Hand-over note: bench grinder for dry goods

I visited a trade supplier to herb shops, small kitchens and laboratories. They want a swing-type grain grinder: a bench machine with fast blades in a lidded bowl, which tips over to pour out the powder. They expect to sell about 4,000 a year.

**Work**
- One batch is 1,000 g of dry grain (wheat weighs about 0.75 kg per litre). It may fill the chamber no more than half.
- Grain should pass 80 mesh within 2 minutes. Duty is 5 minutes on, 10 minutes off.
- The supply is 220 V, 50 Hz, from earthed 16 A sockets.

**Emptying**
- The powder goes into the customer's trays, 40 mm deep, which stand on the same bench in front of the machine. Nobody should have to lift the machine to pour.
- The bowl must stay at any angle where the user leaves it, also when full and closed.

**Size and handling**
- It is stored under a shelf 430 mm above the bench, in a bay 270 mm wide, and pulled forward for work.
- It weighs no more than 10 kg empty. One person carries it by its handle, sometimes with a batch inside.
- Closing the lid takes no more than 40 N at the fingers, and no tools.

**Surroundings and safety**
- Flour dust is everywhere, so none may escape past the lid while it runs.
- Surfaces that touch the powder must suit food and wipe clean. Any seal at the opening must come out by hand for washing.
- No opening in the motor housing may be wider than 8 mm.
- After overheating, it must not start again by itself.
- A 100 N tug on the mains cord must not reach the terminals.

# The design

**What the batch and the bench ask for**

1,000 g of wheat takes 1.33 litres, so a half-full chamber needs at least 2.7 litres. The full machine may weigh 11 kg, or 108 N; I size the lifting path for 115 N. The other loads are the pull that closes the lid, the blades' own pull at speed, and the knob that locks the tilt.

**Tip the whole body, not just the bowl**

A lift-off bowl is the light way to pour, but it needs a coupling in the blade drive and a bearing in the bowl. The blade set weighs about 160 g. At 25,000 rpm (2,618 rad/s), an offset of only 0.1 mm pulls with 0.16 kg × 0.0001 m × 2,618² = 110 N. A fixed machine tipped by hand means holding up to 11 kg over a tray. So bowl and motor stay one body, with the blades on the motor's shaft, and the body swings between two cheeks.

The pivot is 185 mm above the bench. The shell's lower corner swings at √(133² + 67²) = 149 mm and clears the frame floor by 21 mm. A tilt of 90 degrees would leave the bowl's wall level, so the body goes to 110. The lip then hangs 48 mm above the bench, over a 40 mm tray.

**A wide bowl and three blades**

The bowl is 304 stainless, 1.2 mm thick, 200 mm across the wall and 206 mm over its bead. It holds 3.1 litres to the rim. The sweeping blade's tips turn down and clear the bowl's corner by 3 mm. The crushing blade above it reaches 76 mm, for a tip speed of about 200 m/s. The top blade has upturned horns for what falls back from the lid.

All three are hardened 420 stainless, 2.5 mm thick. Their broached holes have 0.03 mm of play on the shaft's flats, so a blade sits at most 0.015 mm off centre. The shaft turns clockwise from above, and drag tightens the left-hand cap nut. A dry-running PTFE seal keeps powder out of the motor; its lip runs at π × 12 mm × 417 per second = 15.7 m/s, against a rating of 30.

With that seal in the carrier, powder would pass under a flat cover and lie on the carrier's aluminium. So the seal sits in the stainless cover itself, whose hub goes down through the bowl's hole. A 2 mm O-ring in a groove 1.55 mm deep is squeezed by 0.45 mm between cover and bowl, and nylon washers seal the cover's four screws. Their heads stay 1.9 mm under the sweeping blade. The washers also insulate the screws, so the carrier's top is masked when it is painted, and earths the bowl that lies on it.

**Closing a dusty lid with two fingers**

A screwed lid would collect flour in its thread. With 460 N on the seal, thread friction alone takes 0.15 × 460 N × 0.1 m = 7 N m, or 35 N at each hand, before the gasket rubs. Three latches would press more evenly than two, but add a third action to every batch. I choose two.

The lid goes on, turns 8 degrees and brings two rods into slotted catches. Each lever turns an eccentric of 1.2 mm throw and lifts its rod 2.4 mm. The first 0.4 mm takes up play; the other 2 mm pulls the lid down, with an estimated 230 N a latch. I size the latch's parts for a quarter more, 290 N. The eccentric stops 10 degrees past dead centre, with a flat on its pad, so the gasket's springback holds it shut.

The bowl's rounded lip presses into a 10 mm silicone gasket that grips in the lid's corner and pulls out for washing. The lid is 1.5 mm thick because it must carry the pull round to the places between the latches; 1 mm sheet would have only 30% of its bending stiffness.

**Holding any angle**

An index pin would hold only at its holes. Instead, an M6 stud on a 55 mm knob presses on the floor of a curved groove in a lock disc, 14.5 mm below the pivot. Finger-tight at 1 N m, it pushes with about 1 N m / (0.2 × 6 mm) = 830 N. Friction at the stud gives 0.15 × 830 N × 14.5 mm = 1.8 N m, and the pivot sleeve's head adds to it. The full, closed body needs an estimated 1.8 N m at worst, when the grain has slid toward the lid, so the head's share is needed too. The groove's ends stop the tilt upright and at 110 degrees.

The cheeks are 3 mm S355 steel. Each narrows to a 36 mm neck, because the bowl passes it with about 1 mm to spare. Two pressed ribs and a turned-in rim stiffen the neck and ear.

**Air and live parts**

The motor's fan draws air in through four 6 mm slots under the bowl, down past the windings and out through 4 mm slots in the bottom cover. A skirt on the carrier stands behind the upper slots. A baffle over the fan keeps warm air from going round again.

**Processes for 4,000 a year**

- **Most sheet parts** are laser cut, then rolled, folded or drawn unless they stay flat. The bowl is spun, since drawing won't make its bead and narrowed neck in one piece. The lid is deep drawn, with generous corner radii.
- **Cheeks** come from one press tool and are pierced differently left and right. They are welded to a flat floor, and the pivot holes are drilled in line afterwards.
- **The carrier** is die-cast A380 aluminium, with draft, even walls and stock on the machined seats.
- **Levers, catches, latch housings, handle and lock disc** are investment cast in stainless.
- **Latch rods** are cold headed; sleeves, spacers, seats, nuts and the seal cover are turned.
- **Knob and cam pads** are moulded in PA6-GF30, and the gasket is compression moulded.

**Bought in**

These are the 2,000 W universal motor, shaft seal, O-ring, 16 A two-pole rocker, 15 A fuse and holder, cord with plug, cord grips, feet and fasteners. The motor draws 2,000 / 220 = 9.1 A. Its thermal cut-out resets only when switched off.

**Order of assembly**

1. Weld and coat the frame; fit the feet, the switch box's back plate and the earth stud.
2. Screw the motor to the carrier; add standoffs and baffle halves. Slide the shell up from below, with the motor lead drawn out through it, and fit lock disc and bottom cover.
3. Press the shaft seal into the seal cover from below, and stick the O-ring into its groove with food-grade grease; add bowl, cover and blades.
4. Slide the body into the frame from the rear; fit sleeves and pivot screws.
5. Fit the wired switch box, the knob and the finished lid.

**Check against the brief**

| Target | Verdict |
|---|---|
| Batch fills half at most | Met: 1.33 of 3.1 litres, 43% |
| 80 mesh in 2 minutes; 5/10 minute duty | To be tested |
| 220 V, 16 A socket | Met: 9.1 A |
| 40 mm tray, no lifting | To be tested for spills: the lip hangs at 48 mm and clears the tray, but only 11 mm ahead of the frame |
| Stays at any angle | Missed with the knob slack, as there is no pivot brake; to be tested with it tight: about 1.8 N m from the stud, plus the sleeve head's share, against an estimated 1.8 |
| 430 mm high, 270 mm wide | Met: 365 mm shut, about 390 with levers up; 236 mm wide |
| 10 kg | Estimated 8.2 kg; to be weighed |
| Carried full by the handle | Missed: sized for only 115 N, against the customary 432 N, at which it must then be tested |
| Lid closes with 40 N | Estimated 12 to 21 N; to be tested |
| No dust past the lid | To be tested |
| Food-safe, seal removable | Met for materials (stainless, silicone, PTFE and nylon), as the sealed cover keeps powder off the carrier's aluminium, and for the lid's gasket, which pulls out; wiping clean round the shaft and the cover's screw heads is to be tested |
| Openings up to 8 mm | Met: 6 mm |
| No restart by itself | Met by the motor's cut-out |
| 100 N cord tug | To be tested |

Weak spots that I accept, must mend or must pass on:

- **There is no lid switch.** The motor can be started with the lid off, and the blades coast to rest unbraked. The user must wait, and unplug before cleaning. A lid lock with a switch must keep the motor off while the lid is open and from then on until it is switched on afresh, and the lid shut until the blades stand still; their run-down has to be measured.
- Lid and bowl give a little, so midway between the latches the lip sinks only an estimated 0.4 mm into the gasket. That is where dust would show first, so the flatness errors of lip and lid and the unevenness of the gasket's thickness must together stay below that; their tolerances have yet to be set.
- The light levers give the finger little to feel.
- The bowl's neck leaves a slope of only about 6 degrees at full tilt, so some powder must be brushed out.
- Full and closed, the body is top-heavy: hold the bowl before slackening the knob. The stops work only while the knob is slackened by less than three turns. A friction brake at the pivots must hold 1.25 × 1.8 = 2.25 N m with the knob slack, as the 1.8 is estimated, and the knob must be kept from unscrewing past one turn, so that the stud stays 2 mm deep in its groove. Whether the empty machine stands firm while its bowl is pushed against the brake is to be tested.
- A jerk could drop the machine, as 115 N barely exceeds its full weight. Handle, latches and pivots must be recalculated for the customary 4 × 108 N = 432 N; each latch then carries up to 290 + 432 / 2 = 506 N.
- Forcing the knob past an estimated 3 N m bends the ear, and a strong hand may reach that. Before release, the ear must be stiffened or the knob made to slip sooner.
- Changing brushes means taking the body out and the shell off.

**Blades within reach and a bowl that can fall**

The model that follows has no lid lock, pivot brake or stop for the knob yet, the knob can still bend its ear, and its lifting path is still the one for 115 N. All of these hold up its release because people can be hurt.

design.py (build123d, millimetres) builds the pieces and their assembly, and ends with product, the parts list, where each made piece names the folder of its shop programs. Part 1 of 2:

FILE: design.py
"""Swing-type grain grinder, 1000 g: a bowl with a latched lid on a 2000 W motor, tilting in a U frame."""
from math import cos, degrees, radians, sin, tan

from build123d import *


# Frame; heights are above the bench
FOOT_H, FOOT_SEAT, FOOT_GRID = 12, 3.4, (116, 154)
FRAME_W, FRAME_D, FRAME_T = 160, 184, 3
PIVOT_Z, EAR_R, RIM_Z, RIM_H, RIM_FLARE, PRESS_R = 185, 17.5, 154, 5.9, 6, 2.5  # the ear and its turned-in rim; inside radius of rim and foot
NECK_W, NECK_Z, SWEEP_R, KNEE_Z, KNEE_R = 36, 111, 20, 63, 6  # the cheek's edge runs down from the ear, and sweeps out to the knee
RIB_IN, RIB_TOP, RIB_END, RIB_R, RIB_H = 10, 132, 80, 3.5, 2.5  # the ribs follow that edge: inset, top z, last y, groove radius, height
CHEEK_FOOT = 10  # each cheek is pressed with its corner, and butt welded to the floor, ground flush
PIVOT_HOLE, PIVOT_SINK, SIDE_PLAY = 10, 13.5, 0.2  # countersunk for the sleeve's head
RIM_PLAY = 0.3  # the right rim clears the lock disc, and bears on it once the knob is tight
NUT_HOLE = 8  # for the pilot of a weld nut DIN 929 M6
TILT = 110

# Tilt lock
LOCK_R, DISC_D, DISC_T, DISC_EDGE, DISC_SCREW = 14.5, 39, 6.8, 2, 10.5
TRACK_W, TRACK_DEPTH, TRACK_PLAY = 6.6, 3, 0.3  # the disc's curved groove for the knob's M6 stud
KNOB_D, KNOB_H, KNOB_WALL, HUB_D, HUB_H, LOBES = 55, 16, 2.5, 21, 7, 7
STUD_L, STUD_OUT = 35, 19

# Motor shell and what it hides
SHELL_R, SHELL_T, SHELL_Z = 67, 1, 53
SLOT_Z, SLOT_H, SLOT_ARC = 205, 6, 79
BRUSH_DOWN = 99  # the brushes, under the motor's face
LEAD_AT, LEAD_Z, LEAD_PANEL = 130, 140, 1.4  # where the motor lead enters the shell, at the rear left
PLATE_T, BOSS_H, SKIRT_R, SKIRT_H, LUG_W, LUG_H, LUG_R = 4, 12, 59, 25, 11, 42, 56  # carrier
LUG_CORES = {1: 20, -1: 29}  # depth of the core in the right and the left lug
CARRIER_R = SHELL_R - SHELL_T - 0.05  # over the lugs
PLATE_R = CARRIER_R - 0.4
MOTOR_GRID, TIE_DEPTH, EARTH_AT = (19, 73), 12, (30, 36)
TIE_R, TIE_AT = 58, -32  # the bottom cover's screws
TIES = PolarLocations(TIE_R, 2, start_angle=TIE_AT).locations
STANDOFFS, BAFFLE_T, FAN_EYE = (100, 40), 1, 64  # over and under the baffle
BASE_T, TAB_W, TAB_H, VENT_W, VENT_R = 1.2, 12, 7, 4, 46  # bottom cover
SHAFT_D, STUB_D, FLATS, STUB_PLAY, SHOULDER, SHAFT_L = 12, 10, 8, 0.03, 19, 48  # motor shaft, from the mounting face

# Bowl, lid and blades
BOWL_R, BOWL_T, BOWL_Z, BOWL_CORNER = 100, 1.2, 220, 20
BEAD_Z, BEAD_OUT, BEAD_H = 295.5, 3, 8
LID_T = 1.5  # stiff enough to press the gasket midway between the latches
LID_H, LID_CORNER, DISH_R, DISH_DEPTH = 38, 10, 58, 2.5
LID_Z = 300
GASKET_W, GASKET_T, GASKET_OVER = 11, 10, 0.8
COLLAR_H, COLLAR_PLAY, COLLAR_LEAD = 3, 0.3, 1.5  # the gasket's collar centres the lid on the bowl's lip
LIP_R, LIP_W = 93, 2  # the lip presses toward the lid's flat top, where the gasket can't roll away
SQUEEZE = 2  # the latches' pull once the lip touches, shared by gasket, lid and bowl
NECK_R = BOWL_R - LID_T - 0.7
GASKET_Z = LID_Z + LID_H - LID_T - GASKET_T
BOWL_H = GASKET_Z + SQUEEZE - BOWL_Z
SPIGOT_D, HUB_DEPTH, BOWL_GRID, SEAL_D, SEAL_T, SEAL_ROOF, WASHER_SINK = 30, 9.5, 32, 74, 4, 1.2, 1  # the seal cover's hub is the spigot; its roof shields the shaft seal
LIP_SEAL_D, LIP_SEAL_H, LIP_SEAL_OVER = 22, 7, 0.08  # shaft seal 12 x 22 x 7 in an H8 bore; its case is oversize to ISO 6194
BOWL_TAP, SHAFT_HOLE, ORING_D, ORING_CORD, ORING_GROOVE = 8, 13.6, 65, 2, (2.8, 1.55)
TAP_DRILL, TAP_RUN_ON = 3.3, 1.5  # blind M4 holes are drilled this much deeper than their thread
BLADE_T, BLADE_W, BLADE_HUB, BLADE_BEND_R, BLADE_LAND, BEVEL, SPACER_D, SPACER_H = 2.5, 20, 30, 4, 0.3, 30, 20, 3
BLADES = {"sweeping": (64, -14, 20), "crushing": (76, 0, 0), "horn": (42, 30, 15)}  # flat reach, tip angle, tip length
HANDLE_L, HANDLE_H, HANDLE_W, HANDLE_T, HANDLE_FOOT, HANDLE_X, HANDLE_TAP = 159, 27, 14, 3.5, 12, 72, 6.5

# Latches; x is measured from the rod
ROD_OUT, ROD_D, ROD_L, ROD_THREAD, EYE_D, EYE_W, PIN_D = 10, 4, 72, 20, 9, 5.5, 4
HOUSING_Z, HOUSING_H, HOUSING_W, HOUSING_OUT, HOUSING_T = 307, 22.5, 16, 7.5, 2
COVER_T, COVER_W, COVER_OUT, COVER_SCREW_X, COVER_TAP = 0.8, 13.4, 7, -4.5, 3.2
PAD_D, PAD_H, SEAT_H = 13, 3, 4
CAM_R, CAM_THROW, OVER_CENTRE, FORK_W = 7, 1.2, 10, EYE_W + 0.5
LEVER_W, LEVER_TIP_W, LEVER_TIP, LEVER_L, LEVER_T = 11.5, 13.5, 4.5, 41, 3.4
LEVER_ROOT, LEVER_SLANT, LEVER_BENDS = (4.5, -1), 15, [(10, 43), (27, -53), (24, 36)]  # the S of its handle: start, slant from plumb, and bends as radius and angle
LEVER_OPEN, LEVER_OVER = 170, 262  # upright, and thrown right over on to its pad
CATCH_Z, CATCH_T, CATCH_W, CATCH_H, CATCH_OUT, ROD_SLOT = 292, 2.5, 15, 23, 8, 5.6
NUT_D, NUT_H, TWIST = 12, 13, 8
CLIP_Z, CLIP_T, SPRING_D, SPRING_WIRE, SPRING_FREE = 5, 0.6, 6.5, 0.6, 22
PAD_Z = HOUSING_Z + HOUSING_H + SEAT_H
PIN_Z = PAD_Z + PAD_H + CAM_R + CAM_THROW * cos(radians(OVER_CENTRE))
GROOVE = PIN_Z - HOUSING_Z - CLIP_Z  # the clip's place under the eye
SPRING_L = HOUSING_H - HOUSING_T - CLIP_Z - CLIP_T

# Turned rings: diameter, bore, length, chamfer
SLEEVE = PIVOT_HOLE - 0.1, 6.2, RIM_PLAY + RIM_H + SIDE_PLAY, 0.2
SLEEVE_HEAD = 13, 0.4, 7  # its conical head: diameter, land, and the mouth that clears an ISO 4762 screw's fillet
SPACER = SPACER_D, STUB_D, SPACER_H, 0.3
SEAT = PAD_D, ROD_D + 0.2, SEAT_H, 0.5
NUT = NUT_D, ROD_D, NUT_H, 0.6

# Switch box; x runs up the cheek, y to the rear and z out from the cheek
BOX_L, BOX_D, BOX_H, BOX_WALL, BOX_CORNER, BOX_EDGE, BOX_Y, BOX_Z = 97, 56, 31, 1, 5, 4, 13, 102
BACK_T, BACK_TAB, BACK_SCREWS, BOX_EARTH, TAB_SCREW_Z = 3, 14, [(-40, -20), (42, -20)], (-35, -8), 12
RIM_GAP = 0.3  # between the box's trimmed rim and the cheek
SWITCH_CUT, FUSE_HOLE, GRIP = (30.2, 22.2), 13.2, (14, 12.6)  # standard rocker, fuse holder and cord grip cut-outs
BOX = Location(Plane((-FRAME_W / 2, BOX_Y, BOX_Z), (0, 0, 1), (-1, 0, 0)))
FRONT = Pos(0, -BOX_D / 2) * Rot(90, 0, 0)
SWITCH, FUSE = FRONT * Pos(9, 15), FRONT * Pos(-22, 13)
CORD_GRIP, LEAD_GRIP = (Rot(0, 0, 180) * FRONT * Pos(x, 15) for x in (34, -26))
TAB_WALLS = [Rot(0, 0, 90) * Pos(BOX_D / 2, 0), Rot(0, 0, 180) * Pos(BOX_L / 2, 0)]  # the box is screwed on at its rear and its underside
TAB_SCREWS = [p * Pos(0, 0, TAB_SCREW_Z) * Rot(0, 90, 0) for p in TAB_WALLS]
CHEEK_HOLES = [(-BOX_Y - y, BOX_Z + x - PIVOT_Z) for x, y in (*BACK_SCREWS, BOX_EARTH)]  # from the left pivot, seen from outside
SHELL_GRIP = Rot(0, 0, LEAD_AT) * Pos(SHELL_R, 0, LEAD_Z) * Rot(0, 90, 0)

UP, DOWN = (Align.CENTER, Align.CENTER, Align.MIN), (Align.CENTER, Align.CENTER, Align.MAX)
CUT = Mode.SUBTRACT


def outline(*corners):
    """A polygon of (x, y) or (x, y, radius) corners."""
    with BuildSketch() as sketch:
        Polygon(*[c[:2] for c in corners], align=None)
        for x, y, *radius in corners:
            if radius:
                fillet(sketch.vertices().sort_by_distance((x, y, 0))[0], radius[0])
    return sketch.sketch


def flange(root, width, angle, radius, leaf, t):
    """A sheet-metal bend that starts at root, whose x points off the edge, and the flat leaf beyond it."""
    centre = t + radius if angle > 0 else -radius
    with BuildPart() as part:
        with BuildSketch(Plane.YZ):
            Rectangle(width, t, align=(Align.CENTER, Align.MIN))
        revolve(axis=Axis((0, 0, centre), (0, -angle, 0)), revolution_arc=abs(angle))
        with BuildSketch(Plane(Pos(0, 0, centre) * Rot(0, -angle, 0) * Pos(0, 0, -centre))):
            add(leaf)
        extrude(amount=t)
    return root * part.part


def folded(base, flanges, t):
    with BuildPart() as part:
        extrude(base, t)
        add([flange(*f, t) for f in flanges])
    return part.part


def cup(points, radii, t, inside=Side.LEFT):
    """A drawn shell, from its outside line and the radii at its corners."""
    with BuildPart() as part:
        with BuildSketch(Plane.XZ):
            with BuildLine():
                FilletPolyline(*points, radius=radii)
                offset(amount=t, side=inside)
            make_face()
        revolve(axis=Axis.Z)
    return part.part


def ring(d, bore, h, edge=0):
    with BuildPart() as part:
        Cylinder(d / 2, h, align=UP)
        if edge:
            chamfer(part.edges().filter_by(GeomType.CIRCLE), edge)
        Hole(bore / 2)
    return part.part


def double_d(d, flats):
    with BuildSketch() as sketch:
        Circle(d / 2)
        Rectangle(d, flats, mode=Mode.INTERSECT)
    return sketch.sketch


def blind_m4(depth):
    """A blind M4 hole down from z = 0, with its tap drill's run-on and point."""
    r, bottom = TAP_DRILL / 2, -depth - TAP_RUN_ON
    with BuildPart() as hole:
        with BuildSketch(Plane.XZ):
            Polygon((0, 0), (0, bottom - r * tan(radians(31))), (r, bottom), (r, -depth), (4 / 2, -depth), (4 / 2, 0), align=None)
        revolve(axis=Axis.Z)
    return hole.part


def make_frame_floor():
    with BuildPart() as floor:
        Box(FRAME_W - 2 * CHEEK_FOOT, FRAME_D, FRAME_T, align=UP)
        with GridLocations(*FOOT_GRID, 2, 2):
            Hole(5 / 2)  # M5, only as long as the floor is thick: the feet bear on the floor, not on their screws
    return floor.part


def mirrored(half):
    return outline(*half, *[(-x, *rest) for x, *rest in half[::-1]])


def cheek_outline(top, bottom):
    """A cheek's cut edge, about its pivot."""
    return mirrored([(FRAME_D / 2, bottom), (FRAME_D / 2, KNEE_Z - PIVOT_Z, KNEE_R), (NECK_W / 2, NECK_Z - PIVOT_Z, SWEEP_R), (NECK_W / 2, top)])


def rib_line():
    """The axis of a rib's groove: down the neck, and out along the slanting edge."""
    slope = Vector(FRAME_D - NECK_W, 2 * (KNEE_Z - NECK_Z)).normalized()
    corner = Vector(NECK_W / 2 - RIB_IN, NECK_Z - PIVOT_Z - RIB_IN * slope.X / (1 - slope.Y), RIB_R - RIB_H)
    with BuildLine() as line:
        FilletPolyline((corner.X, RIB_TOP - PIVOT_Z, corner.Z), corner, corner + slope * ((RIB_END - corner.X) / slope.X), radius=SWEEP_R + RIB_IN)
    return line.wire()


def cheek_form(inset):
    """All that lies behind a cheek's outer face, or behind its inner face if inset by its thickness."""
    r, wide, rim = EAR_R - inset, FRAME_D / 2 + 2 * CHEEK_FOOT - inset, RIM_Z - RIM_FLARE - PIVOT_Z - inset
    line = rib_line()
    with BuildPart() as rib:
        with BuildSketch(Plane(line @ 0, z_dir=line % 0)):
            Circle(RIB_R + inset)
        sweep(path=line)
        with Locations(line @ 0, line @ 1):
            Sphere(RIB_R + inset, rotation=(90, 0, 0))
    with BuildPart() as form:
        with BuildSketch(Plane.XY.offset(-inset)):
            add(mirrored([(wide, FOOT_H - PIVOT_Z + inset, 2 * CHEEK_FOOT - inset), (wide, rim, 2 * CHEEK_FOOT - inset), (r, rim, RIM_FLARE + inset), (r, 0)]))
            Circle(r)
        extrude(amount=inset - 2 * CHEEK_FOOT)
        fillet(form.edges().group_by(Axis.Z)[-1], PRESS_R + FRAME_T - inset)
        add([rib.part, rib.part.mirror(Plane.YZ)], mode=CUT)
    return form.part


def cheek(d, holes):
    """Ribs, rim and foot are pressed in one stroke, all toward the inside; z points outward."""
    with BuildPart() as part:
        add(cheek_form(0))
        add(cheek_form(FRAME_T), mode=CUT)
        extrude(cheek_outline(2 * EAR_R, -PIVOT_Z), CHEEK_FOOT, dir=(0, 0, -1), mode=Mode.INTERSECT)
        with Locations((0, 0, -RIM_H)):
            Box(FRAME_D, 2 * (PIVOT_Z - NECK_Z), CHEEK_FOOT, align=DOWN, mode=CUT)
        CounterSinkHole(PIVOT_HOLE / 2, PIVOT_SINK / 2, counter_sink_angle=90)
        with Locations(*holes):
            Hole(d / 2)
    return part.part


def make_right_cheek():
    return cheek(NUT_HOLE, [(0, -LOCK_R)])


def make_left_cheek():
    return cheek(4.5, CHEEK_HOLES)


def make_pivot_sleeve():
    """Its head is sunk in the cheek, and takes the thrust of the knob."""
    (d, bore, length, edge), (head, land, mouth) = SLEEVE, SLEEVE_HEAD
    with BuildPart() as sleeve:
        with BuildSketch(Plane.XZ):
            add(outline((mouth / 2, 0), (head / 2, 0), (head / 2, land), (d / 2, land + (head - d) / 2), (d / 2, length - edge),
                        (d / 2 - edge, length), (bore / 2, length), (bore / 2, (mouth - bore) / 2)))
        revolve(axis=Axis.Z)
    return sleeve.part


def disc_casting():
    """Its saddle lies on the shell. The knob's stud bears on the floor of its groove, whose ends stop the tilt."""
    play = degrees(TRACK_PLAY / LOCK_R)
    with BuildPart() as disc:
        with Locations((0, 0, DISC_T)):
            Cylinder(DISC_D / 2, 2 * DISC_T, align=DOWN)
        fillet(disc.edges().group_by(Axis.Z)[-1], DISC_EDGE)
        with Locations(Location((0, 0, -SHELL_R), (90, 0, 0))):
            Cylinder(SHELL_R, DISC_D + 2, mode=CUT)
        with BuildSketch(Plane.XY.offset(DISC_T)):
            SlotArc(Edge.make_circle(LOCK_R, start_angle=270 - TILT + play, end_angle=270 - play), TRACK_W)
        extrude(amount=-TRACK_DEPTH, mode=CUT)
        fillet(disc.edges().filter_by_position(Axis.Z, DISC_T - TRACK_DEPTH - 0.1, DISC_T - TRACK_DEPTH + 0.1).filter_by(lambda e: e.bounding_box().size.Z < 0.1), 0.3)
    return disc.part


def make_lock_disc():
    with BuildPart() as disc:
        add(disc_casting())
        Hole(6.2 / 2)
        with Locations((0, DISC_SCREW, DISC_T)):
            CounterSinkHole(4.5 / 2, 9.2 / 2, counter_sink_angle=90)
    return disc.part


def knob_outline(inset):
    with BuildSketch() as sketch:
        Circle(KNOB_D / 2 - inset)
        with PolarLocations(KNOB_D / 2 + 8, LOBES, start_angle=180 / LOBES):
            Circle(10.5 + inset, mode=CUT)
        fillet(sketch.vertices(), 7 - inset)
    return sketch.sketch


def make_knob():
    """A hollow lobed cap, moulded over the head of a hexagon bolt."""
    core = STUD_L - STUD_OUT - KNOB_WALL
    with BuildPart() as knob:
        extrude(knob_outline(0).moved(Pos(0, 0, HUB_H)), KNOB_H, taper=4)
        fillet(knob.edges().group_by(Axis.Z)[-1], 3)
        extrude(knob_outline(KNOB_WALL).moved(Pos(0, 0, HUB_H)), KNOB_H - KNOB_WALL, taper=4, mode=CUT)
        Cone(HUB_D / 2, HUB_D / 2 + 0.4, HUB_H + KNOB_H - KNOB_WALL, align=UP)
        Cone(HUB_D / 2 - KNOB_WALL, HUB_D / 2 - KNOB_WALL - 0.3, core, align=UP, mode=CUT)  # cored
        ceiling = HUB_H + KNOB_H - KNOB_WALL
        fillet(knob.edges().filter_by_position(Axis.Z, ceiling - 0.1, ceiling + 0.1), 0.8)
        fillet(knob.edges().filter_by_position(Axis.Z, core - 0.1, core + 0.1), 0.8)
        with Locations((0, 0, STUD_L - STUD_OUT)):
            add(make_knob_stud(), mode=CUT)
    return knob.part


def make_shell():
    with BuildPart() as shell:
        with Locations((0, 0, SHELL_Z)):
            add(ring(2 * SHELL_R, 2 * (SHELL_R - SHELL_T), BOWL_Z - SHELL_Z))
        for a in range(0, 360, 90):  # air slots
            with BuildSketch(Plane.XZ.rotated((0, 0, a - SLOT_ARC / 2))):
                with Locations((SHELL_R, SLOT_Z)):
                    Rectangle(4 * SHELL_T, SLOT_H)
            revolve(axis=Axis.Z, revolution_arc=SLOT_ARC, mode=CUT)
        with Locations(Location((0, 0, PIVOT_Z), (0, 90, 0))):
            Hole(6.6 / 2)
        with Locations(Location((SHELL_R, 0, PIVOT_Z + DISC_SCREW), (0, 90, 0))):
            Hole(4.5 / 2, 3)
        extrude(SHELL_GRIP * double_d(*GRIP), -3, mode=CUT)
    return shell.part


def carrier_casting(stock=0.3):
    """A plate with a skirt behind the air slots, two pivot lugs and bosses; its top lies on z = 0"""
    hub, seat, under = SPIGOT_D / 2 + 4, SPIGOT_D / 2 - stock, -PLATE_T
    with BuildPart() as carrier:
        with BuildSketch(Plane.XY.offset(under)):
            with GridLocations(2 * LUG_R + 16, 0, 2, 1):
                Rectangle(16, LUG_W + 2)
        extrude(amount=PLATE_T - LUG_H, taper=1.5)
        with Locations((0, 0, under)):
            Cone(CARRIER_R + stock, CARRIER_R + stock + 0.7, LUG_H - PLATE_T, align=DOWN, mode=Mode.INTERSECT)
            with GridLocations(*MOTOR_GRID, 2, 2):
                Cone(5.2, 5.6, BOSS_H + stock - PLATE_T, align=DOWN)
            with GridLocations(BOWL_GRID, BOWL_GRID, 2, 2):
                Cone(4.2, 4.6, BOSS_H - PLATE_T - 0.5, align=DOWN)
            with Locations(EARTH_AT):
                Cone(4.2, 4.6, BOSS_H + stock - PLATE_T, align=DOWN)
            with Locations(*TIES):
                Cone(4, 4.7, SKIRT_H - PLATE_T, align=DOWN)
        with BuildSketch(Plane.XZ):
            add(outline((seat - 0.2, -HUB_DEPTH), (seat, 0),
                        (PLATE_R - 0.2, 0), (PLATE_R, under), (SKIRT_R, under, 1.5), (SKIRT_R - 0.6, -SKIRT_H), (SKIRT_R - 3, -SKIRT_H),
                        (SKIRT_R - 4, under, 1.5), (hub + 0.3, under, 1), (hub - 0.1, -HUB_DEPTH)))
        revolve(axis=Axis.Z)
        for side, depth in LUG_CORES.items():
            with Locations((side * (LUG_R + 4.5), 0)):
                Cone(2, 2.8, depth, align=DOWN, mode=CUT)
    return carrier.part


def make_carrier():
    with BuildPart() as carrier:
        add(carrier_casting())
        Cylinder(CARRIER_R, 3 * LUG_H, mode=Mode.INTERSECT)
        with GridLocations(*MOTOR_GRID, 2, 2):
            CounterSinkHole(5.5 / 2, 11.4 / 2, counter_sink_angle=90)
        with BuildSketch(Plane.XY.offset(-BOSS_H)):  # bare seats for the motor and the earth terminal
            with Locations(*GridLocations(*MOTOR_GRID, 2, 2), EARTH_AT):
                Circle(6)
        extrude(amount=-1, mode=CUT)
        Hole(SPIGOT_D / 2)  # centres the seal cover's hub
        with GridLocations(BOWL_GRID, BOWL_GRID, 2, 2):
            add(blind_m4(BOWL_TAP), mode=CUT)  # blind, so that no powder gets to the motor
        with Locations(EARTH_AT):
            Hole(4 / 2)  # M4
        with Locations(*[p * Location((0, 0, -SKIRT_H), (180, 0, 0)) for p in TIES]):
            add(blind_m4(TIE_DEPTH), mode=CUT)
        with Locations(Location((0, 0, PIVOT_Z - BOWL_Z), (0, 90, 0))):
            Hole(6 / 2)  # M6
        with Locations(Location((CARRIER_R, 0, PIVOT_Z + DISC_SCREW - BOWL_Z), (0, 90, 0))):
            Hole(4 / 2, 13)  # M4
    return carrier.part

def bottom_cover_sheet():
    """A vented disc with four tabs that centre it in the shell"""
    root = SHELL_R - SHELL_T - 0.4 - 2 * BASE_T
    roots = PolarLocations(root, 4, start_angle=TIE_AT + 45).local_locations
    with BuildSketch() as base:
        Circle(SHELL_R)
        with Locations(*roots):
            Rectangle(10, TAB_W + 4, align=(Align.MIN, Align.CENTER), mode=CUT)
            with GridLocations(0, TAB_W + 2, 1, 2):
                Circle(1, mode=CUT)
        with Locations(*TIES):
            Circle(4.5 / 2, mode=CUT)
        for y in range(-40, 41, 2 * VENT_W):
            length = (VENT_R**2 - y**2) ** 0.5
            with Locations((length / 2 + 3, y), (-length / 2 - 3, y)):
                SlotOverall(length, VENT_W, mode=CUT)
    tab = outline((0, -TAB_W / 2), (TAB_H, -TAB_W / 2, 2), (TAB_H, TAB_W / 2, 2), (0, TAB_W / 2))
    return base.sketch, [(r, TAB_W, 90, BASE_T, tab) for r in roots], BASE_T


def make_bottom_cover():
    return folded(*bottom_cover_sheet())

def make_baffle():
    """One of two halves that lap at the standoffs, just over the fan: it draws its air down past the motor and can't send it back"""
    with BuildPart() as baffle:
        with BuildSketch():
            Circle(SHELL_R - SHELL_T - 0.8)
            with Locations(Rot(0, 0, TIE_AT) * Pos(0, -6)):
                Rectangle(2 * SHELL_R, 2 * SHELL_R, align=(Align.CENTER, Align.MIN), mode=Mode.INTERSECT)
            Circle(FAN_EYE / 2, mode=CUT)
            with Locations(*TIES):
                Circle(4.5 / 2, mode=CUT)
        extrude(amount=BAFFLE_T)
    return baffle.part


def bowl_line():
    """The bowl's outside and its radii. Above the bead a neck tapers up inside the lid, and its rim is turned out as a round seat for the gasket"""
    low, high = BEAD_Z - BOWL_Z - BEAD_H / 2, BEAD_Z - BOWL_Z + BEAD_H / 2
    bead = [(BOWL_R, low), (BOWL_R + BEAD_OUT, low + 1.8), (BOWL_R + BEAD_OUT, high - 1.6), (NECK_R, high)]
    lip = [(LIP_R - LIP_W, BOWL_H - BOWL_T), (LIP_R, BOWL_H - BOWL_T)]
    return [(0, 0), (BOWL_R, 0), *bead, *lip], [BOWL_CORNER, 1.2, 3, 3, 1.2, 1.2]


def make_bowl():
    with BuildPart() as bowl:
        add(cup(*bowl_line(), BOWL_T))
        fillet(bowl.edges().filter_by(GeomType.CIRCLE).group_by(Axis.Z)[-1].sort_by(SortBy.RADIUS)[-1], 0.6)  # the trimmed edge is polished round
        Hole(SPIGOT_D / 2 + 0.2)
        with GridLocations(BOWL_GRID, BOWL_GRID, 2, 2):
            Hole(4.5 / 2)
    return bowl.part


def make_seal_cover():
    """Its hub goes down through the bowl into the carrier, and holds the shaft seal, which is pressed in from below."""
    hub, seat, bore, roof = SPIGOT_D / 2 - 0.05, LIP_SEAL_D / 2, SHAFT_HOLE / 2, SEAL_T - SEAL_ROOF
    bottom = roof - LIP_SEAL_H
    with BuildPart() as cover:
        with BuildSketch(Plane.XZ):
            add(outline((seat + 0.4, bottom), (hub, bottom), (hub, 0), (SEAL_D / 2, 0), (SEAL_D / 2, SEAL_T),
                        (bore, SEAL_T), (bore, roof), (seat, roof), (seat, bottom + 0.8)))
            with Locations(((ORING_D + ORING_CORD) / 2, 0)):
                Rectangle(*ORING_GROOVE, align=(Align.CENTER, Align.MIN), mode=CUT)  # for the O-ring on the bowl's floor
        revolve(axis=Axis.Z)
        with Locations((0, 0, SEAL_T)), GridLocations(BOWL_GRID, BOWL_GRID, 2, 2):
            CounterBoreHole(4.5 / 2, 9.4 / 2, WASHER_SINK)
    return cover.part


def make_blade_spacer():
    return ring(*SPACER)


def blade_hole(kind, stock=0):
    """Broached to the shaft, which centres the blade within 0.015."""
    return double_d(STUB_D - 2 * stock, FLATS - 2 * stock).rotate(Axis.Z, 90 * (kind == "crushing"))


def blade_sheet(kind, stock=0):
    reach, angle, length = BLADES[kind]
    with BuildSketch() as base:
        Rectangle(2 * reach, BLADE_W)
        if not angle:
            fillet([v for v in base.vertices() if v.X * v.Y > 0], 8)  # trailing corners
        Circle(BLADE_HUB / 2)
        fillet([v for v in base.vertices() if abs(v.X) < BLADE_HUB / 2], 6)
        add(blade_hole(kind, stock), mode=CUT)
    if not angle:
        return base.sketch, [], BLADE_T
    tip = outline((0, -BLADE_W / 2), (length, -BLADE_W / 2, 2), (length, -2, 2), (3, BLADE_W / 2), (0, BLADE_W / 2))
    return base.sketch, [(Rot(0, 0, a) * Pos(reach, 0), BLADE_W, angle, BLADE_BEND_R, tip) for a in (0, 180)], BLADE_T


def bevel_span(kind):
    """Where the bevel starts and ends, and the heights of its edge and its face. It lies on the face that the tips' pull compresses."""
    reach, angle, _ = BLADES[kind]
    edge, face = (BLADE_T - BLADE_LAND, 0) if angle > 0 else (BLADE_LAND, BLADE_T)
    return BLADE_HUB / 2 + 3, reach - 4 if angle else reach + 1, edge, face


def blade(kind):
    """Turns clockwise seen from above, the way the lid twists shut; both leading edges are bevelled"""
    start, end, edge, face = bevel_span(kind)
    with BuildPart() as part:
        add(folded(*blade_sheet(kind)))
        for a in (0, 180):
            with BuildSketch(Plane.YZ.rotated((0, 0, a)).offset(start)):
                Polygon((-BLADE_W / 2, edge), (-BLADE_W / 2, face), ((BLADE_T - BLADE_LAND) / tan(radians(BEVEL)) - BLADE_W / 2, face), align=None)
            extrude(amount=end - start, dir=Vector(1, 0).rotate(Axis.Z, a), mode=CUT)
    return part.part


def make_sweeping_blade():
    return blade("sweeping")


def make_crushing_blade():
    return blade("crushing")


def make_horn_blade():
    return blade("horn")


def lid_line():
    """The lid's outside, from the sunk centre to the rim, and its radii."""
    return [(0, LID_H - DISH_DEPTH), (DISH_R, LID_H - DISH_DEPTH), (DISH_R + 7, LID_H), (BOWL_R, LID_H), (BOWL_R, 0)], [8, 8, LID_CORNER]


def make_lid():
    with BuildPart() as lid:
        add(cup(*lid_line(), LID_T, Side.RIGHT))
        with GridLocations(2 * HANDLE_X, 0, 2, 1):
            Hole(4.5 / 2)
    return lid.part


def make_gasket():
    """Silicone of 30 Shore A. It is oversize and grips in the lid's corner, and pulls out for washing"""
    r, collar = BOWL_R - LID_T + GASKET_OVER, LIP_R + COLLAR_PLAY + GASKET_OVER
    with BuildPart() as gasket:
        with BuildSketch(Plane.XZ):
            add(outline((r - GASKET_W, 0), (collar, 0), (collar + COLLAR_LEAD, -COLLAR_H), (r, -COLLAR_H), (r, GASKET_T, LID_CORNER - LID_T), (r - GASKET_W, GASKET_T)))
        revolve(axis=Axis.Z)
    return gasket.part


def handle_casting():
    foot, shoulder = HANDLE_L / 2, (HANDLE_L / 2 - 6.5, HANDLE_H - 10.5)
    with BuildPart() as handle:
        with BuildSketch(Plane.XZ):
            with BuildLine():
                ThreePointArc((-shoulder[0], shoulder[1]), (0, HANDLE_H), shoulder)
                under = ThreePointArc((-foot + 28, HANDLE_H - 8.5), (0, HANDLE_H - HANDLE_T), (foot - 28, HANDLE_H - 8.5))
                TangentArc(under @ 1, (foot - HANDLE_FOOT, 0), tangent=under % 1)
                Polyline((foot - HANDLE_FOOT, 0), (foot, 0), shoulder)
                TangentArc(under @ 0, (HANDLE_FOOT - foot, 0), tangent=-(under % 0))
                Polyline((HANDLE_FOOT - foot, 0), (-foot, 0), (-shoulder[0], shoulder[1]))
            make_face()
        extrude(amount=HANDLE_W / 2, both=True)
        fillet([e for e in handle.edges() if abs(e.center().Y) > 1 and e.center().Z > 1], 1)
    return handle.part


def make_handle():
    with BuildPart() as handle:
        add(handle_casting())
        with Locations(*[Location((x, 0, 0), (180, 0, 0)) for x in (HANDLE_X, -HANDLE_X)]):
            add(blind_m4(HANDLE_TAP), mode=CUT)
    return handle.part


def housing_casting():
    """Two flanges guide the rod; the pocket between them holds its spring."""
    with BuildPart() as housing:
        with BuildSketch():
            half = HOUSING_W / 2
            add(outline((-ROD_OUT - 1, -half), (HOUSING_OUT, -half, 2), (HOUSING_OUT, half, 2), (-ROD_OUT - 1, half)))
            with Locations((-ROD_OUT - BOWL_R, 0)):
                Circle(BOWL_R, mode=CUT)
        extrude(amount=HOUSING_H)
        with BuildSketch(Plane.XY.offset(HOUSING_T)):
            Rectangle(4 * ROD_OUT, 2 * HOUSING_W)
            Rectangle(4 * ROD_OUT, COVER_W, mode=CUT)
            Rectangle(2 * ROD_OUT, COVER_W, align=(Align.MIN, Align.CENTER))
            Rectangle(ROD_D, COVER_W - 2 * HOUSING_T)
            RectangleRounded(2 * (ROD_OUT - HOUSING_T), COVER_W - 2 * COVER_TAP, 1)
        extrude(amount=HOUSING_H - 2 * HOUSING_T, mode=CUT)
        pocket = housing.edges().filter_by_position(Axis.X, -ROD_OUT, -ROD_D).filter_by_position(Axis.Y, 1.5 - COVER_W / 2, COVER_W / 2 - 1.5)
        fillet([e for z in (HOUSING_T, HOUSING_H - HOUSING_T) for e in pocket.filter_by_position(Axis.Z, z - 0.1, z + 0.1)], 0.5)
    return housing.part


def make_latch_housing():
    with BuildPart() as housing:
        add(housing_casting())
        Hole((ROD_D + 0.2) / 2)
        with Locations(Location((COVER_SCREW_X, 0, HOUSING_H / 2), (90, 0, 0))):
            Hole(3 / 2)  # M3
    return housing.part


def latch_cover_sheet():
    h, half, leg = HOUSING_H - 2 * HOUSING_T - 0.4, COVER_W / 2 - COVER_T, COVER_OUT + ROD_OUT - 0.5 - 2 * COVER_T
    with BuildSketch() as base:
        Rectangle(2 * half, h)
    with BuildSketch() as side:
        add(outline((0, -h / 2), (leg, -h / 2, 0.5), (leg, h / 2, 0.5), (0, h / 2)))
        with Locations((COVER_OUT - COVER_SCREW_X - 2 * COVER_T, 0)):
            Circle(3.4 / 2, mode=CUT)
    return base.sketch, [(Rot(0, 0, a) * Pos(half, 0), h, 90, COVER_T, side.sketch) for a in (0, 180)], COVER_T


def make_latch_cover():
    return folded(*latch_cover_sheet())


def make_latch_rod():
    with BuildPart() as rod:
        Sphere(EYE_D / 2)
        Box(EYE_W, 2 * EYE_D, 2 * EYE_D, mode=Mode.INTERSECT)
        Cylinder(ROD_D / 2, ROD_L, align=DOWN)  # M4 at its end
        chamfer(rod.edges().group_by(Axis.Z)[0], 0.4)
        with Locations((0, 0, -GROOVE)):
            add(ring(2 * ROD_D, 3.2, CLIP_T + 0.05), mode=CUT)  # for an E-clip DIN 6799 3.2
        with Locations(Rot(0, 90, 0)):
            Hole((PIN_D + 0.1) / 2)
    return rod.part


def lever_line():
    """The middle of the handle, seen from the side: out over the housing, down, and out again for the finger."""
    with BuildLine() as line:
        point, way = Vector(LEVER_ROOT), Vector(0, -1).rotate(Axis.Z, LEVER_SLANT)
        for radius, angle in LEVER_BENDS:
            bend = JernArc(point, way, radius, angle)
            point, way = bend @ 1, bend % 1
    return line.wire()


def lever_casting():
    """Drawn shut, about its pin, with y up and the handle toward z: the eccentric is past dead centre, and its flat lies on the pad."""
    centre = Vector(-CAM_THROW * sin(radians(OVER_CENTRE)), -CAM_THROW * cos(radians(OVER_CENTRE)))
    with BuildPart() as lever:
        with BuildSketch(Plane.ZY):
            SlotArc(lever_line(), LEVER_T)
            with Locations(centre):
                Circle(CAM_R)
                add(outline((0, -CAM_R), (CAM_R + 2, -CAM_R), (CAM_R - 1, 0), (0, 0)))
        extrude(amount=LEVER_TIP_W, both=True)
        with BuildSketch():  # it widens toward the rounded tip
            with BuildLine():
                tip = ThreePointArc((-LEVER_TIP_W / 2, LEVER_TIP - LEVER_L), (0, -LEVER_L), (LEVER_TIP_W / 2, LEVER_TIP - LEVER_L))
                Polyline(tip @ 1, *[(s * LEVER_W / 2, k * CAM_R) for s, k in ((1, -1.5), (1, 1), (-1, 1), (-1, -1.5))], tip @ 0)
            make_face()
        extrude(amount=LEVER_L, both=True, mode=Mode.INTERSECT)
        with BuildSketch(Plane.ZY):  # the fork, for the rod's eye
            add(outline((-12, -12), (EYE_D / 2 + 0.5, -12), (EYE_D / 2 + 0.5, -3), (12, -3), (12, 12), (-12, 12)))
        extrude(amount=FORK_W / 2, both=True, mode=CUT)
    return lever.part


def make_cam_lever():
    with BuildPart() as lever:
        add(lever_casting())
        with Locations(Rot(0, 90, 0)):
            Hole((PIN_D + 0.1) / 2)
    return lever.part


def make_cam_pad():
    with BuildPart() as pad:
        with BuildSketch(Plane.XZ):
            bore, r = ROD_D / 2 + 0.15, PAD_D / 2
            add(outline((bore, 0), (r, 0), (r - 0.05, 1.2, 2), (r - 0.5, PAD_H, 0.5), (bore, PAD_H)))
        revolve(axis=Axis.Z)
    return pad.part


def make_pad_seat():
    return ring(*SEAT)


def make_latch_nut():
    with BuildPart() as latch_nut:
        add(ring(*NUT))  # M4
        with Locations(Location((0, -NUT_D / 2, NUT_H / 2), (90, 0, 0))):
            Hole(3 / 2, NUT_D / 2)  # M3, for the set screw that keeps the setting
    return latch_nut.part


def make_latch_spring():
    return ring(SPRING_D, SPRING_D - 2 * SPRING_WIRE, SPRING_L)


def make_catch():
    """A slotted shelf with a back and a gusset, cast in one; the slot's end stops the lid's twist."""
    half = CATCH_W / 2
    with BuildPart() as catch:
        with BuildSketch():
            add(outline((-ROD_OUT - 1, -half - CATCH_T), (CATCH_OUT, -half - CATCH_T, 1), (CATCH_OUT, half, 3), (-ROD_OUT - 1, half)))
            with Locations((0, CATCH_W - ROD_D / 2)):
                SlotOverall(2 * CATCH_W, ROD_SLOT, rotation=90, mode=CUT)
        extrude(amount=-CATCH_T)
        with BuildSketch(Plane.XZ.offset(half)):
            add(outline((-ROD_OUT - 1, 0), (CATCH_OUT - 1, 0), (CATCH_OUT - 1, -6, 2), (-3, -12, 10), (CATCH_T - ROD_OUT, -CATCH_H), (-ROD_OUT - 1, -CATCH_H)))
        extrude(amount=CATCH_T)
        with Locations((CATCH_T - ROD_OUT, 0, 0)):
            Box(2 * CATCH_T, CATCH_W, CATCH_H, align=(Align.MAX, Align.CENTER, Align.MAX))
        with Locations((-ROD_OUT - BOWL_R, 0, 0)):
            Cylinder(BOWL_R, CATCH_H, align=DOWN, mode=CUT)
            Cone(BOWL_R, BOWL_R + 2, 2, align=DOWN, mode=CUT)  # clears the bead
    return catch.part


def box_form(inset, depth=0):
    """The switch box as a solid, inset from its outside and run on below its rim."""
    with BuildPart() as form:
        with BuildSketch(Plane.XY.offset(-depth)):
            RectangleRounded(BOX_L - 2 * inset, BOX_D - 2 * inset, BOX_CORNER - inset)
        extrude(amount=BOX_H + depth - inset)
        fillet(form.edges().group_by(Axis.Z)[-1], BOX_EDGE - inset)
    return form.part


def box_windows():
    with BuildSketch() as switch:
        Rectangle(*SWITCH_CUT)
    with BuildSketch() as fuse:
        Circle(FUSE_HOLE / 2)
    return [(SWITCH, switch.sketch), (FUSE, fuse.sketch), *[(p, double_d(*GRIP)) for p in (CORD_GRIP, LEAD_GRIP)]]


def make_switch_box():
    with BuildPart() as box:
        add(box_form(0, -RIM_GAP))
        add(box_form(BOX_WALL), mode=CUT)
        for place, cut in box_windows():
            extrude(place * cut, -BOX_WALL, mode=CUT)
        with Locations(*TAB_SCREWS):
            Hole(3.4 / 2, BOX_WALL)
    return box.part


def box_back_sheet():
    """Closes the box and holds it by two tabs"""
    roots = [p * Pos(-BOX_WALL - 2 * BACK_T, 0) for p in TAB_WALLS]
    with BuildSketch() as base:
        RectangleRounded(BOX_L - 2 * BOX_WALL - 0.6, BOX_D - 2 * BOX_WALL - 0.6, BOX_CORNER - BOX_WALL)
        with Locations(*BACK_SCREWS, BOX_EARTH):
            Circle(4.5 / 2, mode=CUT)
        with Locations(*roots):
            Rectangle(10, BACK_TAB + 2 * BACK_T, align=(Align.MIN, Align.CENTER), mode=CUT)
    tab = outline((0, -BACK_TAB / 2), (12, -BACK_TAB / 2, 3), (12, BACK_TAB / 2, 3), (0, BACK_TAB / 2))
    return base.sketch, [(r, BACK_TAB, 90, BACK_T, tab) for r in roots], BACK_T


def make_box_back():
    with BuildPart() as back:
        add(folded(*box_back_sheet()))
        with Locations(*TAB_SCREWS):
            Hole(3 / 2, BOX_WALL + BACK_T)  # M3
    return back.part


# Bought parts


def screw(d, length, head, h, dome=0):
    """Socket head, or with dome a cross-recessed pan head."""
    with BuildPart() as part:
        Cylinder(head / 2, h, align=UP)
        fillet(part.edges().group_by(Axis.Z)[-1], dome or 0.5)
        Cylinder(d / 2, length, align=DOWN)
        with BuildSketch(Plane.XY.offset(h)):
            if dome:
                Rectangle(d, d / 4)
                Rectangle(d / 4, d)
            else:
                RegularPolygon(0.48 * d, 6)
        extrude(amount=-h / 2, mode=CUT)
    return part.part


def countersunk(d, length):
    with BuildPart() as part:
        Cone(d / 2, 1.12 * d, 0.62 * d, align=DOWN)
        Cylinder(d / 2, length, align=DOWN)
        with BuildSketch():
            RegularPolygon(0.35 * d, 6)
        extrude(amount=-0.45 * d, mode=CUT)
    return part.part


def nut(d, flats, h):
    with BuildPart() as part:
        with BuildSketch():
            RegularPolygon(flats / 2, 6, major_radius=False)
            Circle(d / 2, mode=CUT)
        extrude(amount=h)
    return part.part


def make_knob_stud():
    with BuildPart() as bolt:
        add(nut(5, 10, 4))
        with Locations((0, 0, 4)):
            Cylinder(3, STUD_L + 4, align=DOWN)
    return bolt.part


def make_weld_nut():
    with BuildPart() as weld_nut:
        add(nut(6, 11, 4.3))
        with Locations((0, 0, -0.7)):
            add(ring(NUT_HOLE - 0.1, 6, 0.7))
    return weld_nut.part


def make_standoff(length):
    with BuildPart() as standoff:
        with BuildSketch():
            RegularPolygon(7 / 2, 6, major_radius=False)
        extrude(amount=-length)
        Cylinder(4 / 2, 8, align=UP)
        with Locations((0, 0, -length)):
            Cylinder(4 / 2, 9, align=UP, mode=CUT)
    return standoff.part


def make_set_screw():
    with BuildPart() as set_screw:
        Cylinder(1.5 / 2, 0.75, align=UP)  # nylon tip
        with Locations((0, 0, 4)):
            Cylinder(3 / 2, 3.25, align=DOWN)
        with BuildSketch(Plane.XY.offset(4)):
            RegularPolygon(1.5 / 2, 6, major_radius=False)
        extrude(amount=-1.2, mode=CUT)
    return set_screw.part


def make_shaft_seal():
    """A steel case, with a PTFE lip that points up into the powder and a second one behind it."""
    r, case, h = SHAFT_D / 2, (LIP_SEAL_D + LIP_SEAL_OVER) / 2, LIP_SEAL_H
    with BuildPart() as seal:
        with BuildSketch(Plane.XZ):
            add(outline((r + 1.5, 0), (case - 0.4, 0), (case, 1), (case, h), (r + 2, h), (r + 2, 5.5), (r + 0.6, h - 0.3), (r, h - 0.3), (r, 5.7),
                        (r + 1.5, 4), (r + 1.5, 3), (r, 3.5), (r, 2.7), (r + 1.5, 1.5)))
        revolve(axis=Axis.Z)
    return seal.part


def make_cap_nut():
    with BuildPart() as cap:
        with Locations((0, 0, 12.4)):
            Sphere(7.6)
            Cylinder(7.6, 12.4, align=DOWN)
        add(nut(10, 16, 8))
        Cylinder(5, 12, align=UP, mode=CUT)
    return cap.part


def make_rivet():
    with BuildPart() as rivet:
        with Locations((0, 0, 0), (0, 0, -LEVER_W)):
            Cylinder(3.5, 4.8)
        fillet(rivet.edges().filter_by(GeomType.CIRCLE), 2.3)
        Cylinder(4, LEVER_W, align=DOWN, mode=CUT)
        Cylinder(PIN_D / 2, LEVER_W, align=DOWN)
    return rivet.part


def make_clip():
    with BuildPart() as clip:
        add(ring(7, 3.2, CLIP_T))
        Box(5, 2.8, 3, align=(Align.MAX, Align.CENTER, Align.CENTER), mode=CUT)
    return clip.part


def make_foot():
    with BuildPart() as foot:
        Cone(10.5, 12.5, FOOT_H, align=DOWN)
        fillet(foot.edges().group_by(Axis.Z)[0], 1.3)
        with Locations(Location((0, 0, -FOOT_H), (180, 0, 0))):
            CounterBoreHole(5.3 / 2, 11 / 2, FOOT_H - FOOT_SEAT)
        add(make_foot_washer(), mode=CUT)
    return foot.part


def make_foot_washer():
    with BuildPart() as washer:
        with Locations((0, 0, -FOOT_SEAT)):
            add(ring(12.6, 5.3, 1))
    return washer.part


def make_motor_bridges():
    with BuildPart() as bridges:
        with Locations((0, 0, -111 / 2)):
            Box(82, 28, 111)
            Box(64, 28, 101, mode=CUT)
        with Locations((0, 0, -28)):
            Box(82, 28, 40, align=DOWN, mode=CUT)  # the stator lies here
        with Locations((0, 0, -4), (0, 0, -113)):
            Cylinder(16, 8)  # bearing seats
        with Locations((0, 0, -108.5)):
            Box(16, 85, 5)
        with Locations((0, 0, -BRUSH_DOWN)), PolarLocations(31.5, 2, start_angle=90):
            Box(28, 11, 14)  # brush holders
            with Locations(Location((18, 0, 0), (0, 90, 0))):
                Cylinder(7, 4, align=DOWN)  # their screw caps
                Box(9, 1.5, 3, mode=CUT)
        with GridLocations(*MOTOR_GRID[::-1], 2, 2):
            Hole(5 / 2, 10)
        Hole(SHAFT_D / 2 + 0.1)
    return bridges.part


def make_motor_coils():
    with BuildPart() as coils:
        with BuildSketch(Plane.XY.offset(-9)):
            Circle(40)
            Circle(28, mode=CUT)
            Rectangle(95, 30, mode=CUT)
        extrude(amount=-78)
        fillet(coils.edges().group_by(Axis.Z)[0] + coils.edges().group_by(Axis.Z)[-1], 1.5)
        with Locations((0, 0, -28)):
            Box(38, 95, 40, align=DOWN, mode=CUT)  # the poles go through
    return coils.part


def make_motor_stator():
    with BuildPart() as stator:
        with BuildSketch(Plane.XY.offset(-28)):
            add(double_d(95, 82).rotate(Axis.Z, 90))
            Circle(26, mode=CUT)
        extrude(amount=-40)
        add(make_motor_coils(), mode=CUT)
    return stator.part

def make_motor_rotor():
    with BuildPart() as rotor:
        extrude(double_d(STUB_D - STUB_PLAY, FLATS - STUB_PLAY), SHAFT_L)  # M10 left-hand at its end
        with Locations((0, 0, 1)):
            Cylinder(16.5, 0.8)  # slinger, over the top bearing
        with Locations((0, 0, SHOULDER)):
            Cylinder(SHAFT_D / 2, SHOULDER + 131, align=DOWN)
        with Locations((0, 0, -48)):
            Cylinder(25.5, 40)
            Cylinder(22, 65)  # winding heads
        with Locations((0, 0, -97)):
            Cylinder(16, 16)  # commutator
        with Locations((0, 0, -129)):
            Cylinder(40, 1.5)
            with PolarLocations(23, 9):
                Box(34, 1.5, 10, align=UP)  # fan
    return rotor.part


def make_switch_housing():
    length, width = SWITCH_CUT
    with BuildPart() as housing:
        Box(32, 25, 2.2, align=UP)
        fillet(housing.edges().filter_by(Axis.Z), 1)
        chamfer(housing.faces().sort_by(Axis.Z)[-1].edges(), 0.5)
        Box(length - 0.3, width - 0.3, 17, align=DOWN)
        with BuildSketch(Plane.XZ):  # snap wedges
            Polygon((length / 2 - 0.2, -BOX_WALL), (length / 2 + 0.6, -BOX_WALL - 0.4), (length / 2 - 0.2, -11), align=None)
            mirror(about=Plane.YZ)
        extrude(amount=5, both=True)
        with Locations((0, 0, -5.7)):
            Box(length - 4.3, width - 3.7, 10, align=UP, mode=CUT)
        with Locations(Location((0, 0, 1.1), (90, 0, 0))):
            Cylinder(0.65, width - 0.8, mode=CUT)
        with Locations((0, 0, -17)), GridLocations(20, 11, 2, 2):
            Box(0.8, 6.3, 9, align=DOWN)  # tabs
    return housing.part


def make_switch_rocker():
    r = SWITCH_CUT[0] / 2 - 2.3
    with BuildPart() as rocker:
        with BuildSketch(Plane.XZ):
            Circle(r)
            Polygon((0, 1.6), (r, 3.4), (r, -2), (-r, -2), (-r, 3.4), align=None, mode=Mode.INTERSECT)
        extrude(amount=SWITCH_CUT[1] / 2 - 2, both=True)
        Cylinder(0.6, SWITCH_CUT[1] - 0.9, rotation=(90, 0, 0))
    return rocker.part

def make_switch_cap():
    """The clear splash cap over the rocker."""
    with BuildPart() as cap:
        with BuildSketch():
            RectangleRounded(SWITCH_CUT[0] - 2, SWITCH_CUT[1] - 1.5, 1.5)
        extrude(amount=5.2)
        fillet(cap.edges().group_by(Axis.Z)[-1], 1.2)
        offset(amount=-0.6, openings=cap.faces().sort_by(Axis.Z)[0])
    return cap.part


def make_fuse_holder():
    with BuildPart() as holder:
        Cylinder(8.5, 4, align=UP)
        Cylinder(13 / 2, 12, align=DOWN)  # M13 x 1
        Cylinder(4.5, 28, align=DOWN)
        with Locations((0, 0, -28), (0, 3.8, -20)):
            Box(0.8, 4.8, 7, align=DOWN)  # end tab and side tab
        with Locations((0, 0, 4)):
            CounterBoreHole(6.4 / 2, 10 / 2, 7, 28)  # M10 x 1 for the cap
    return holder.part


def make_fuse_cap():
    with BuildPart() as cap:
        Cylinder(7.2, 9, align=UP)
        fillet(cap.edges().group_by(Axis.Z)[-1], 1.2)
        with PolarLocations(7.4, 20):
            Cylinder(0.6, 9, align=UP, mode=CUT)
        Cylinder(10 / 2, 6, align=DOWN)
        with Locations((0, 0, 2)):
            Cylinder(6.1 / 2, 8, align=DOWN, mode=CUT)
    return cap.part


def make_fuse():
    with BuildPart() as fuse:
        Cylinder(6 / 2, 30, align=DOWN)
    return fuse.part


def make_cord_grip(d, flats, cord, wall, guard):
    tail = 0.77 * d
    with BuildPart() as grip:
        with BuildSketch(Plane.XZ):
            Polygon((0, 0), (d / 2 - 0.1, 0), (d / 2 - 0.1, -wall - 0.1), (d / 2 + 0.5, -wall - 0.1), (d / 2 - 0.9, -tail), (0, -tail), align=None)
        revolve(axis=Axis.Z)
        Box(2 * d, flats - 0.2, 30, mode=Mode.INTERSECT)
        extrude(double_d(d + 3, flats + 2.4), d / 2)
        fillet(grip.faces().sort_by(Axis.Z)[-1].edges(), 0.8)
        Cone(d / 2, cord / 2 + 1, guard, align=UP)
        Hole(cord / 2)
    return grip.part


def make_ring_terminal():
    with BuildPart() as terminal:
        with Locations((4, 0)):
            Box(8, 3.4, 0.8, align=UP)
        Cylinder(8.5 / 2, 0.8, align=UP)
        Hole(4.3 / 2)
        with Locations(Location((7, 0, 2), (0, 90, 0))):
            add(ring(4, 2.4, 8))
    return terminal.part


def make_plug():
    with BuildPart() as plug:
        extrude(double_d(36.8, 30.4), 17.5)
        with BuildSketch(Plane.XY.offset(17.5)):
            Circle(39.5 / 2)
        with BuildSketch(Plane.XY.offset(38)):
            RectangleRounded(22, 15, 6)
        loft()
        with Locations((0, 0, 38)):
            Cone(7, 5.5, 24, align=UP)
    return plug.part


def make_plug_pins():
    with BuildPart() as pins:
        with GridLocations(19, 0, 2, 1):
            Cylinder(2.4, 19, align=DOWN)
        fillet(pins.edges().group_by(Axis.Z)[0], 1.7)
        with GridLocations(0, 31.2, 1, 2):
            Box(5, 0.8, 16.5, align=UP)  # earth strips
    return pins.part


if __name__ == "__main__":
    def on_pivot(x, down=0):
        """A place on or under the tilt axis, with z pointing outward and y up."""
        return Rot(0, 0, 180 * (x < 0)) * Location(Plane((abs(x), 0, PIVOT_Z - down), (0, 1, 0), (1, 0, 0)))

    def at(place, x=0, y=0, z=0):
        return list((place * Pos(x, y, z)).position)

    def toward(place, x=0, y=0, z=1):
        return list((place * Pos(x, y, z)).position - place.position)

    flip = Rot(180, 0, 0)
    feet = [Pos(0, 0, FOOT_H) * p for p in GridLocations(*FOOT_GRID, 2, 2)]
    carrier, motor = Pos(0, 0, BOWL_Z), Pos(0, 0, BOWL_Z - BOSS_H) * Rot(0, 0, 90)
    stack = [motor * Pos(0, 0, SHOULDER + k * (SPACER_H + BLADE_T)) for k in range(4)]
    latches = [Rot(0, 0, a) * Pos(BOWL_R + ROD_OUT, 0) for a in (0, 180)]
    knob = on_pivot(SHELL_R + DISC_T - TRACK_DEPTH + STUD_OUT, LOCK_R)
    inside_cheek = Pos(0, 0, -BACK_T - FRAME_T) * flip
    back_screws = [BOX * Pos(*p, BACK_T) for p in BACK_SCREWS]
    earth, body_earth = BOX * Pos(*BOX_EARTH, BACK_T), carrier * Pos(*EARTH_AT, -BOSS_H) * flip * Rot(0, 0, 40)
    earth_rings = [earth * Pos(0, 0, 3.2) * Rot(0, 0, 105), earth * Pos(0, 0, 4) * Rot(0, 0, 65)]
    switch, fuse, cord_grip, lead_grip = BOX * SWITCH, BOX * FUSE, BOX * CORD_GRIP, BOX * LEAD_GRIP
    latch_nuts = [p * Pos(0, 0, CATCH_Z - CATCH_T - NUT_H) for p in latches]
    baffle_z = SHELL_Z + STANDOFFS[1]
    plug = Pos(25, 230, 39.5 / 2) * Rot(0, -90, 0)

    assembly = Compound(children=[
        Pos(0, 0, FOOT_H) * make_frame_floor(),  # Frame floor-1
        on_pivot(FRAME_W / 2) * make_right_cheek(),  # Right cheek-1
        on_pivot(-FRAME_W / 2) * make_left_cheek(),  # Left cheek-1
        on_pivot(FRAME_W / 2, LOCK_R) * Rot(0, 0, 30) * make_weld_nut(),  # Weld nut-1
        *[p * make_foot() for p in feet],  # Foot
        *[p * make_foot_washer() for p in feet],  # Foot washer
        *[p * Pos(0, 0, -FOOT_SEAT) * flip * screw(5, 8, 9.5, 3.7, 2) for p in feet],  # Foot screw
        *[on_pivot(s * (FRAME_W / 2 + SIDE_PLAY)) * flip * make_pivot_sleeve() for s in (1, -1)],  # Pivot sleeve
        *[on_pivot(s * (FRAME_W / 2 + SIDE_PLAY)) * screw(6, 25, 10, 6) for s in (1, -1)],  # Pivot screw
        on_pivot(-SHELL_R) * ring(12, 6.4, 1.6),  # Pivot washer-1
        on_pivot(-SHELL_R - 1.6) * Rot(0, 0, 30) * nut(6, 10, 5.2),  # Jam nut-1
        on_pivot(SHELL_R) * make_lock_disc(),  # Lock disc-1
        on_pivot(SHELL_R + DISC_T - 0.1, -DISC_SCREW) * countersunk(4, 16),  # Disc screw-1
        knob * make_knob(),  # Knob-1
        knob * Pos(0, 0, STUD_L - STUD_OUT) * make_knob_stud(),  # Knob stud-1
        make_shell(),  # Shell-1
        carrier * make_carrier(),  # Carrier-1
        *[p * Pos(0, 0, BOWL_Z - SKIRT_H) * make_standoff(STANDOFFS[0]) for p in TIES],  # Standoff
        *[p * Pos(0, 0, baffle_z) * make_standoff(STANDOFFS[1]) for p in TIES],  # Short standoff
        *[Pos(0, 0, baffle_z + k * BAFFLE_T) * Rot(0, 0, 180 * k) * make_baffle() for k in (0, 1)],  # Baffle
        Pos(0, 0, SHELL_Z - BASE_T) * make_bottom_cover(),  # Bottom cover-1
        *[p * Pos(0, 0, SHELL_Z - BASE_T) * flip * screw(4, 6, 8, 3.1, 1.7) for p in TIES],  # Bottom screw
        motor * make_motor_bridges(),  # Motor bridges-1
        motor * make_motor_stator(),  # Motor stator-1
        motor * make_motor_coils(),  # Motor coils-1
        motor * make_motor_rotor(),  # Motor rotor-1
        *[carrier * p * Pos(0, 0, -0.1) * countersunk(5, 20) for p in GridLocations(*MOTOR_GRID, 2, 2)],  # Motor screw
        carrier * Pos(0, 0, BOWL_T + SEAL_T - SEAL_ROOF - LIP_SEAL_H) * make_shaft_seal(),  # Shaft seal-1
        carrier * Pos(0, 0, BOWL_T + ORING_GROOVE[1] / 2) * Torus((ORING_D + ORING_CORD) / 2, ORING_CORD / 2),  # Bowl O-ring-1
        carrier * make_bowl(),  # Bowl-1
        carrier * Pos(0, 0, BOWL_T) * make_seal_cover(),  # Seal cover-1
        *[carrier * p * Pos(0, 0, BOWL_T + SEAL_T - WASHER_SINK) * ring(9, 4.3, 0.8) for p in GridLocations(BOWL_GRID, BOWL_GRID, 2, 2)],  # Bowl washer
        *[carrier * p * Pos(0, 0, BOWL_T + SEAL_T - WASHER_SINK + 0.8) * screw(4, 12, 8, 3.1, 1.7) for p in GridLocations(BOWL_GRID, BOWL_GRID, 2, 2)],  # Bowl screw
        *[p * make_blade_spacer() for p in stack[:3]],  # Blade spacer
        stack[0] * Pos(0, 0, SPACER_H) * make_sweeping_blade(),  # Sweeping blade-1
        stack[1] * Pos(0, 0, SPACER_H) * Rot(0, 0, 90) * make_crushing_blade(),  # Crushing blade-1
        stack[2] * Pos(0, 0, SPACER_H) * make_horn_blade(),  # Horn blade-1
        stack[3] * ring(20, 10.5, 2),  # Blade washer-1
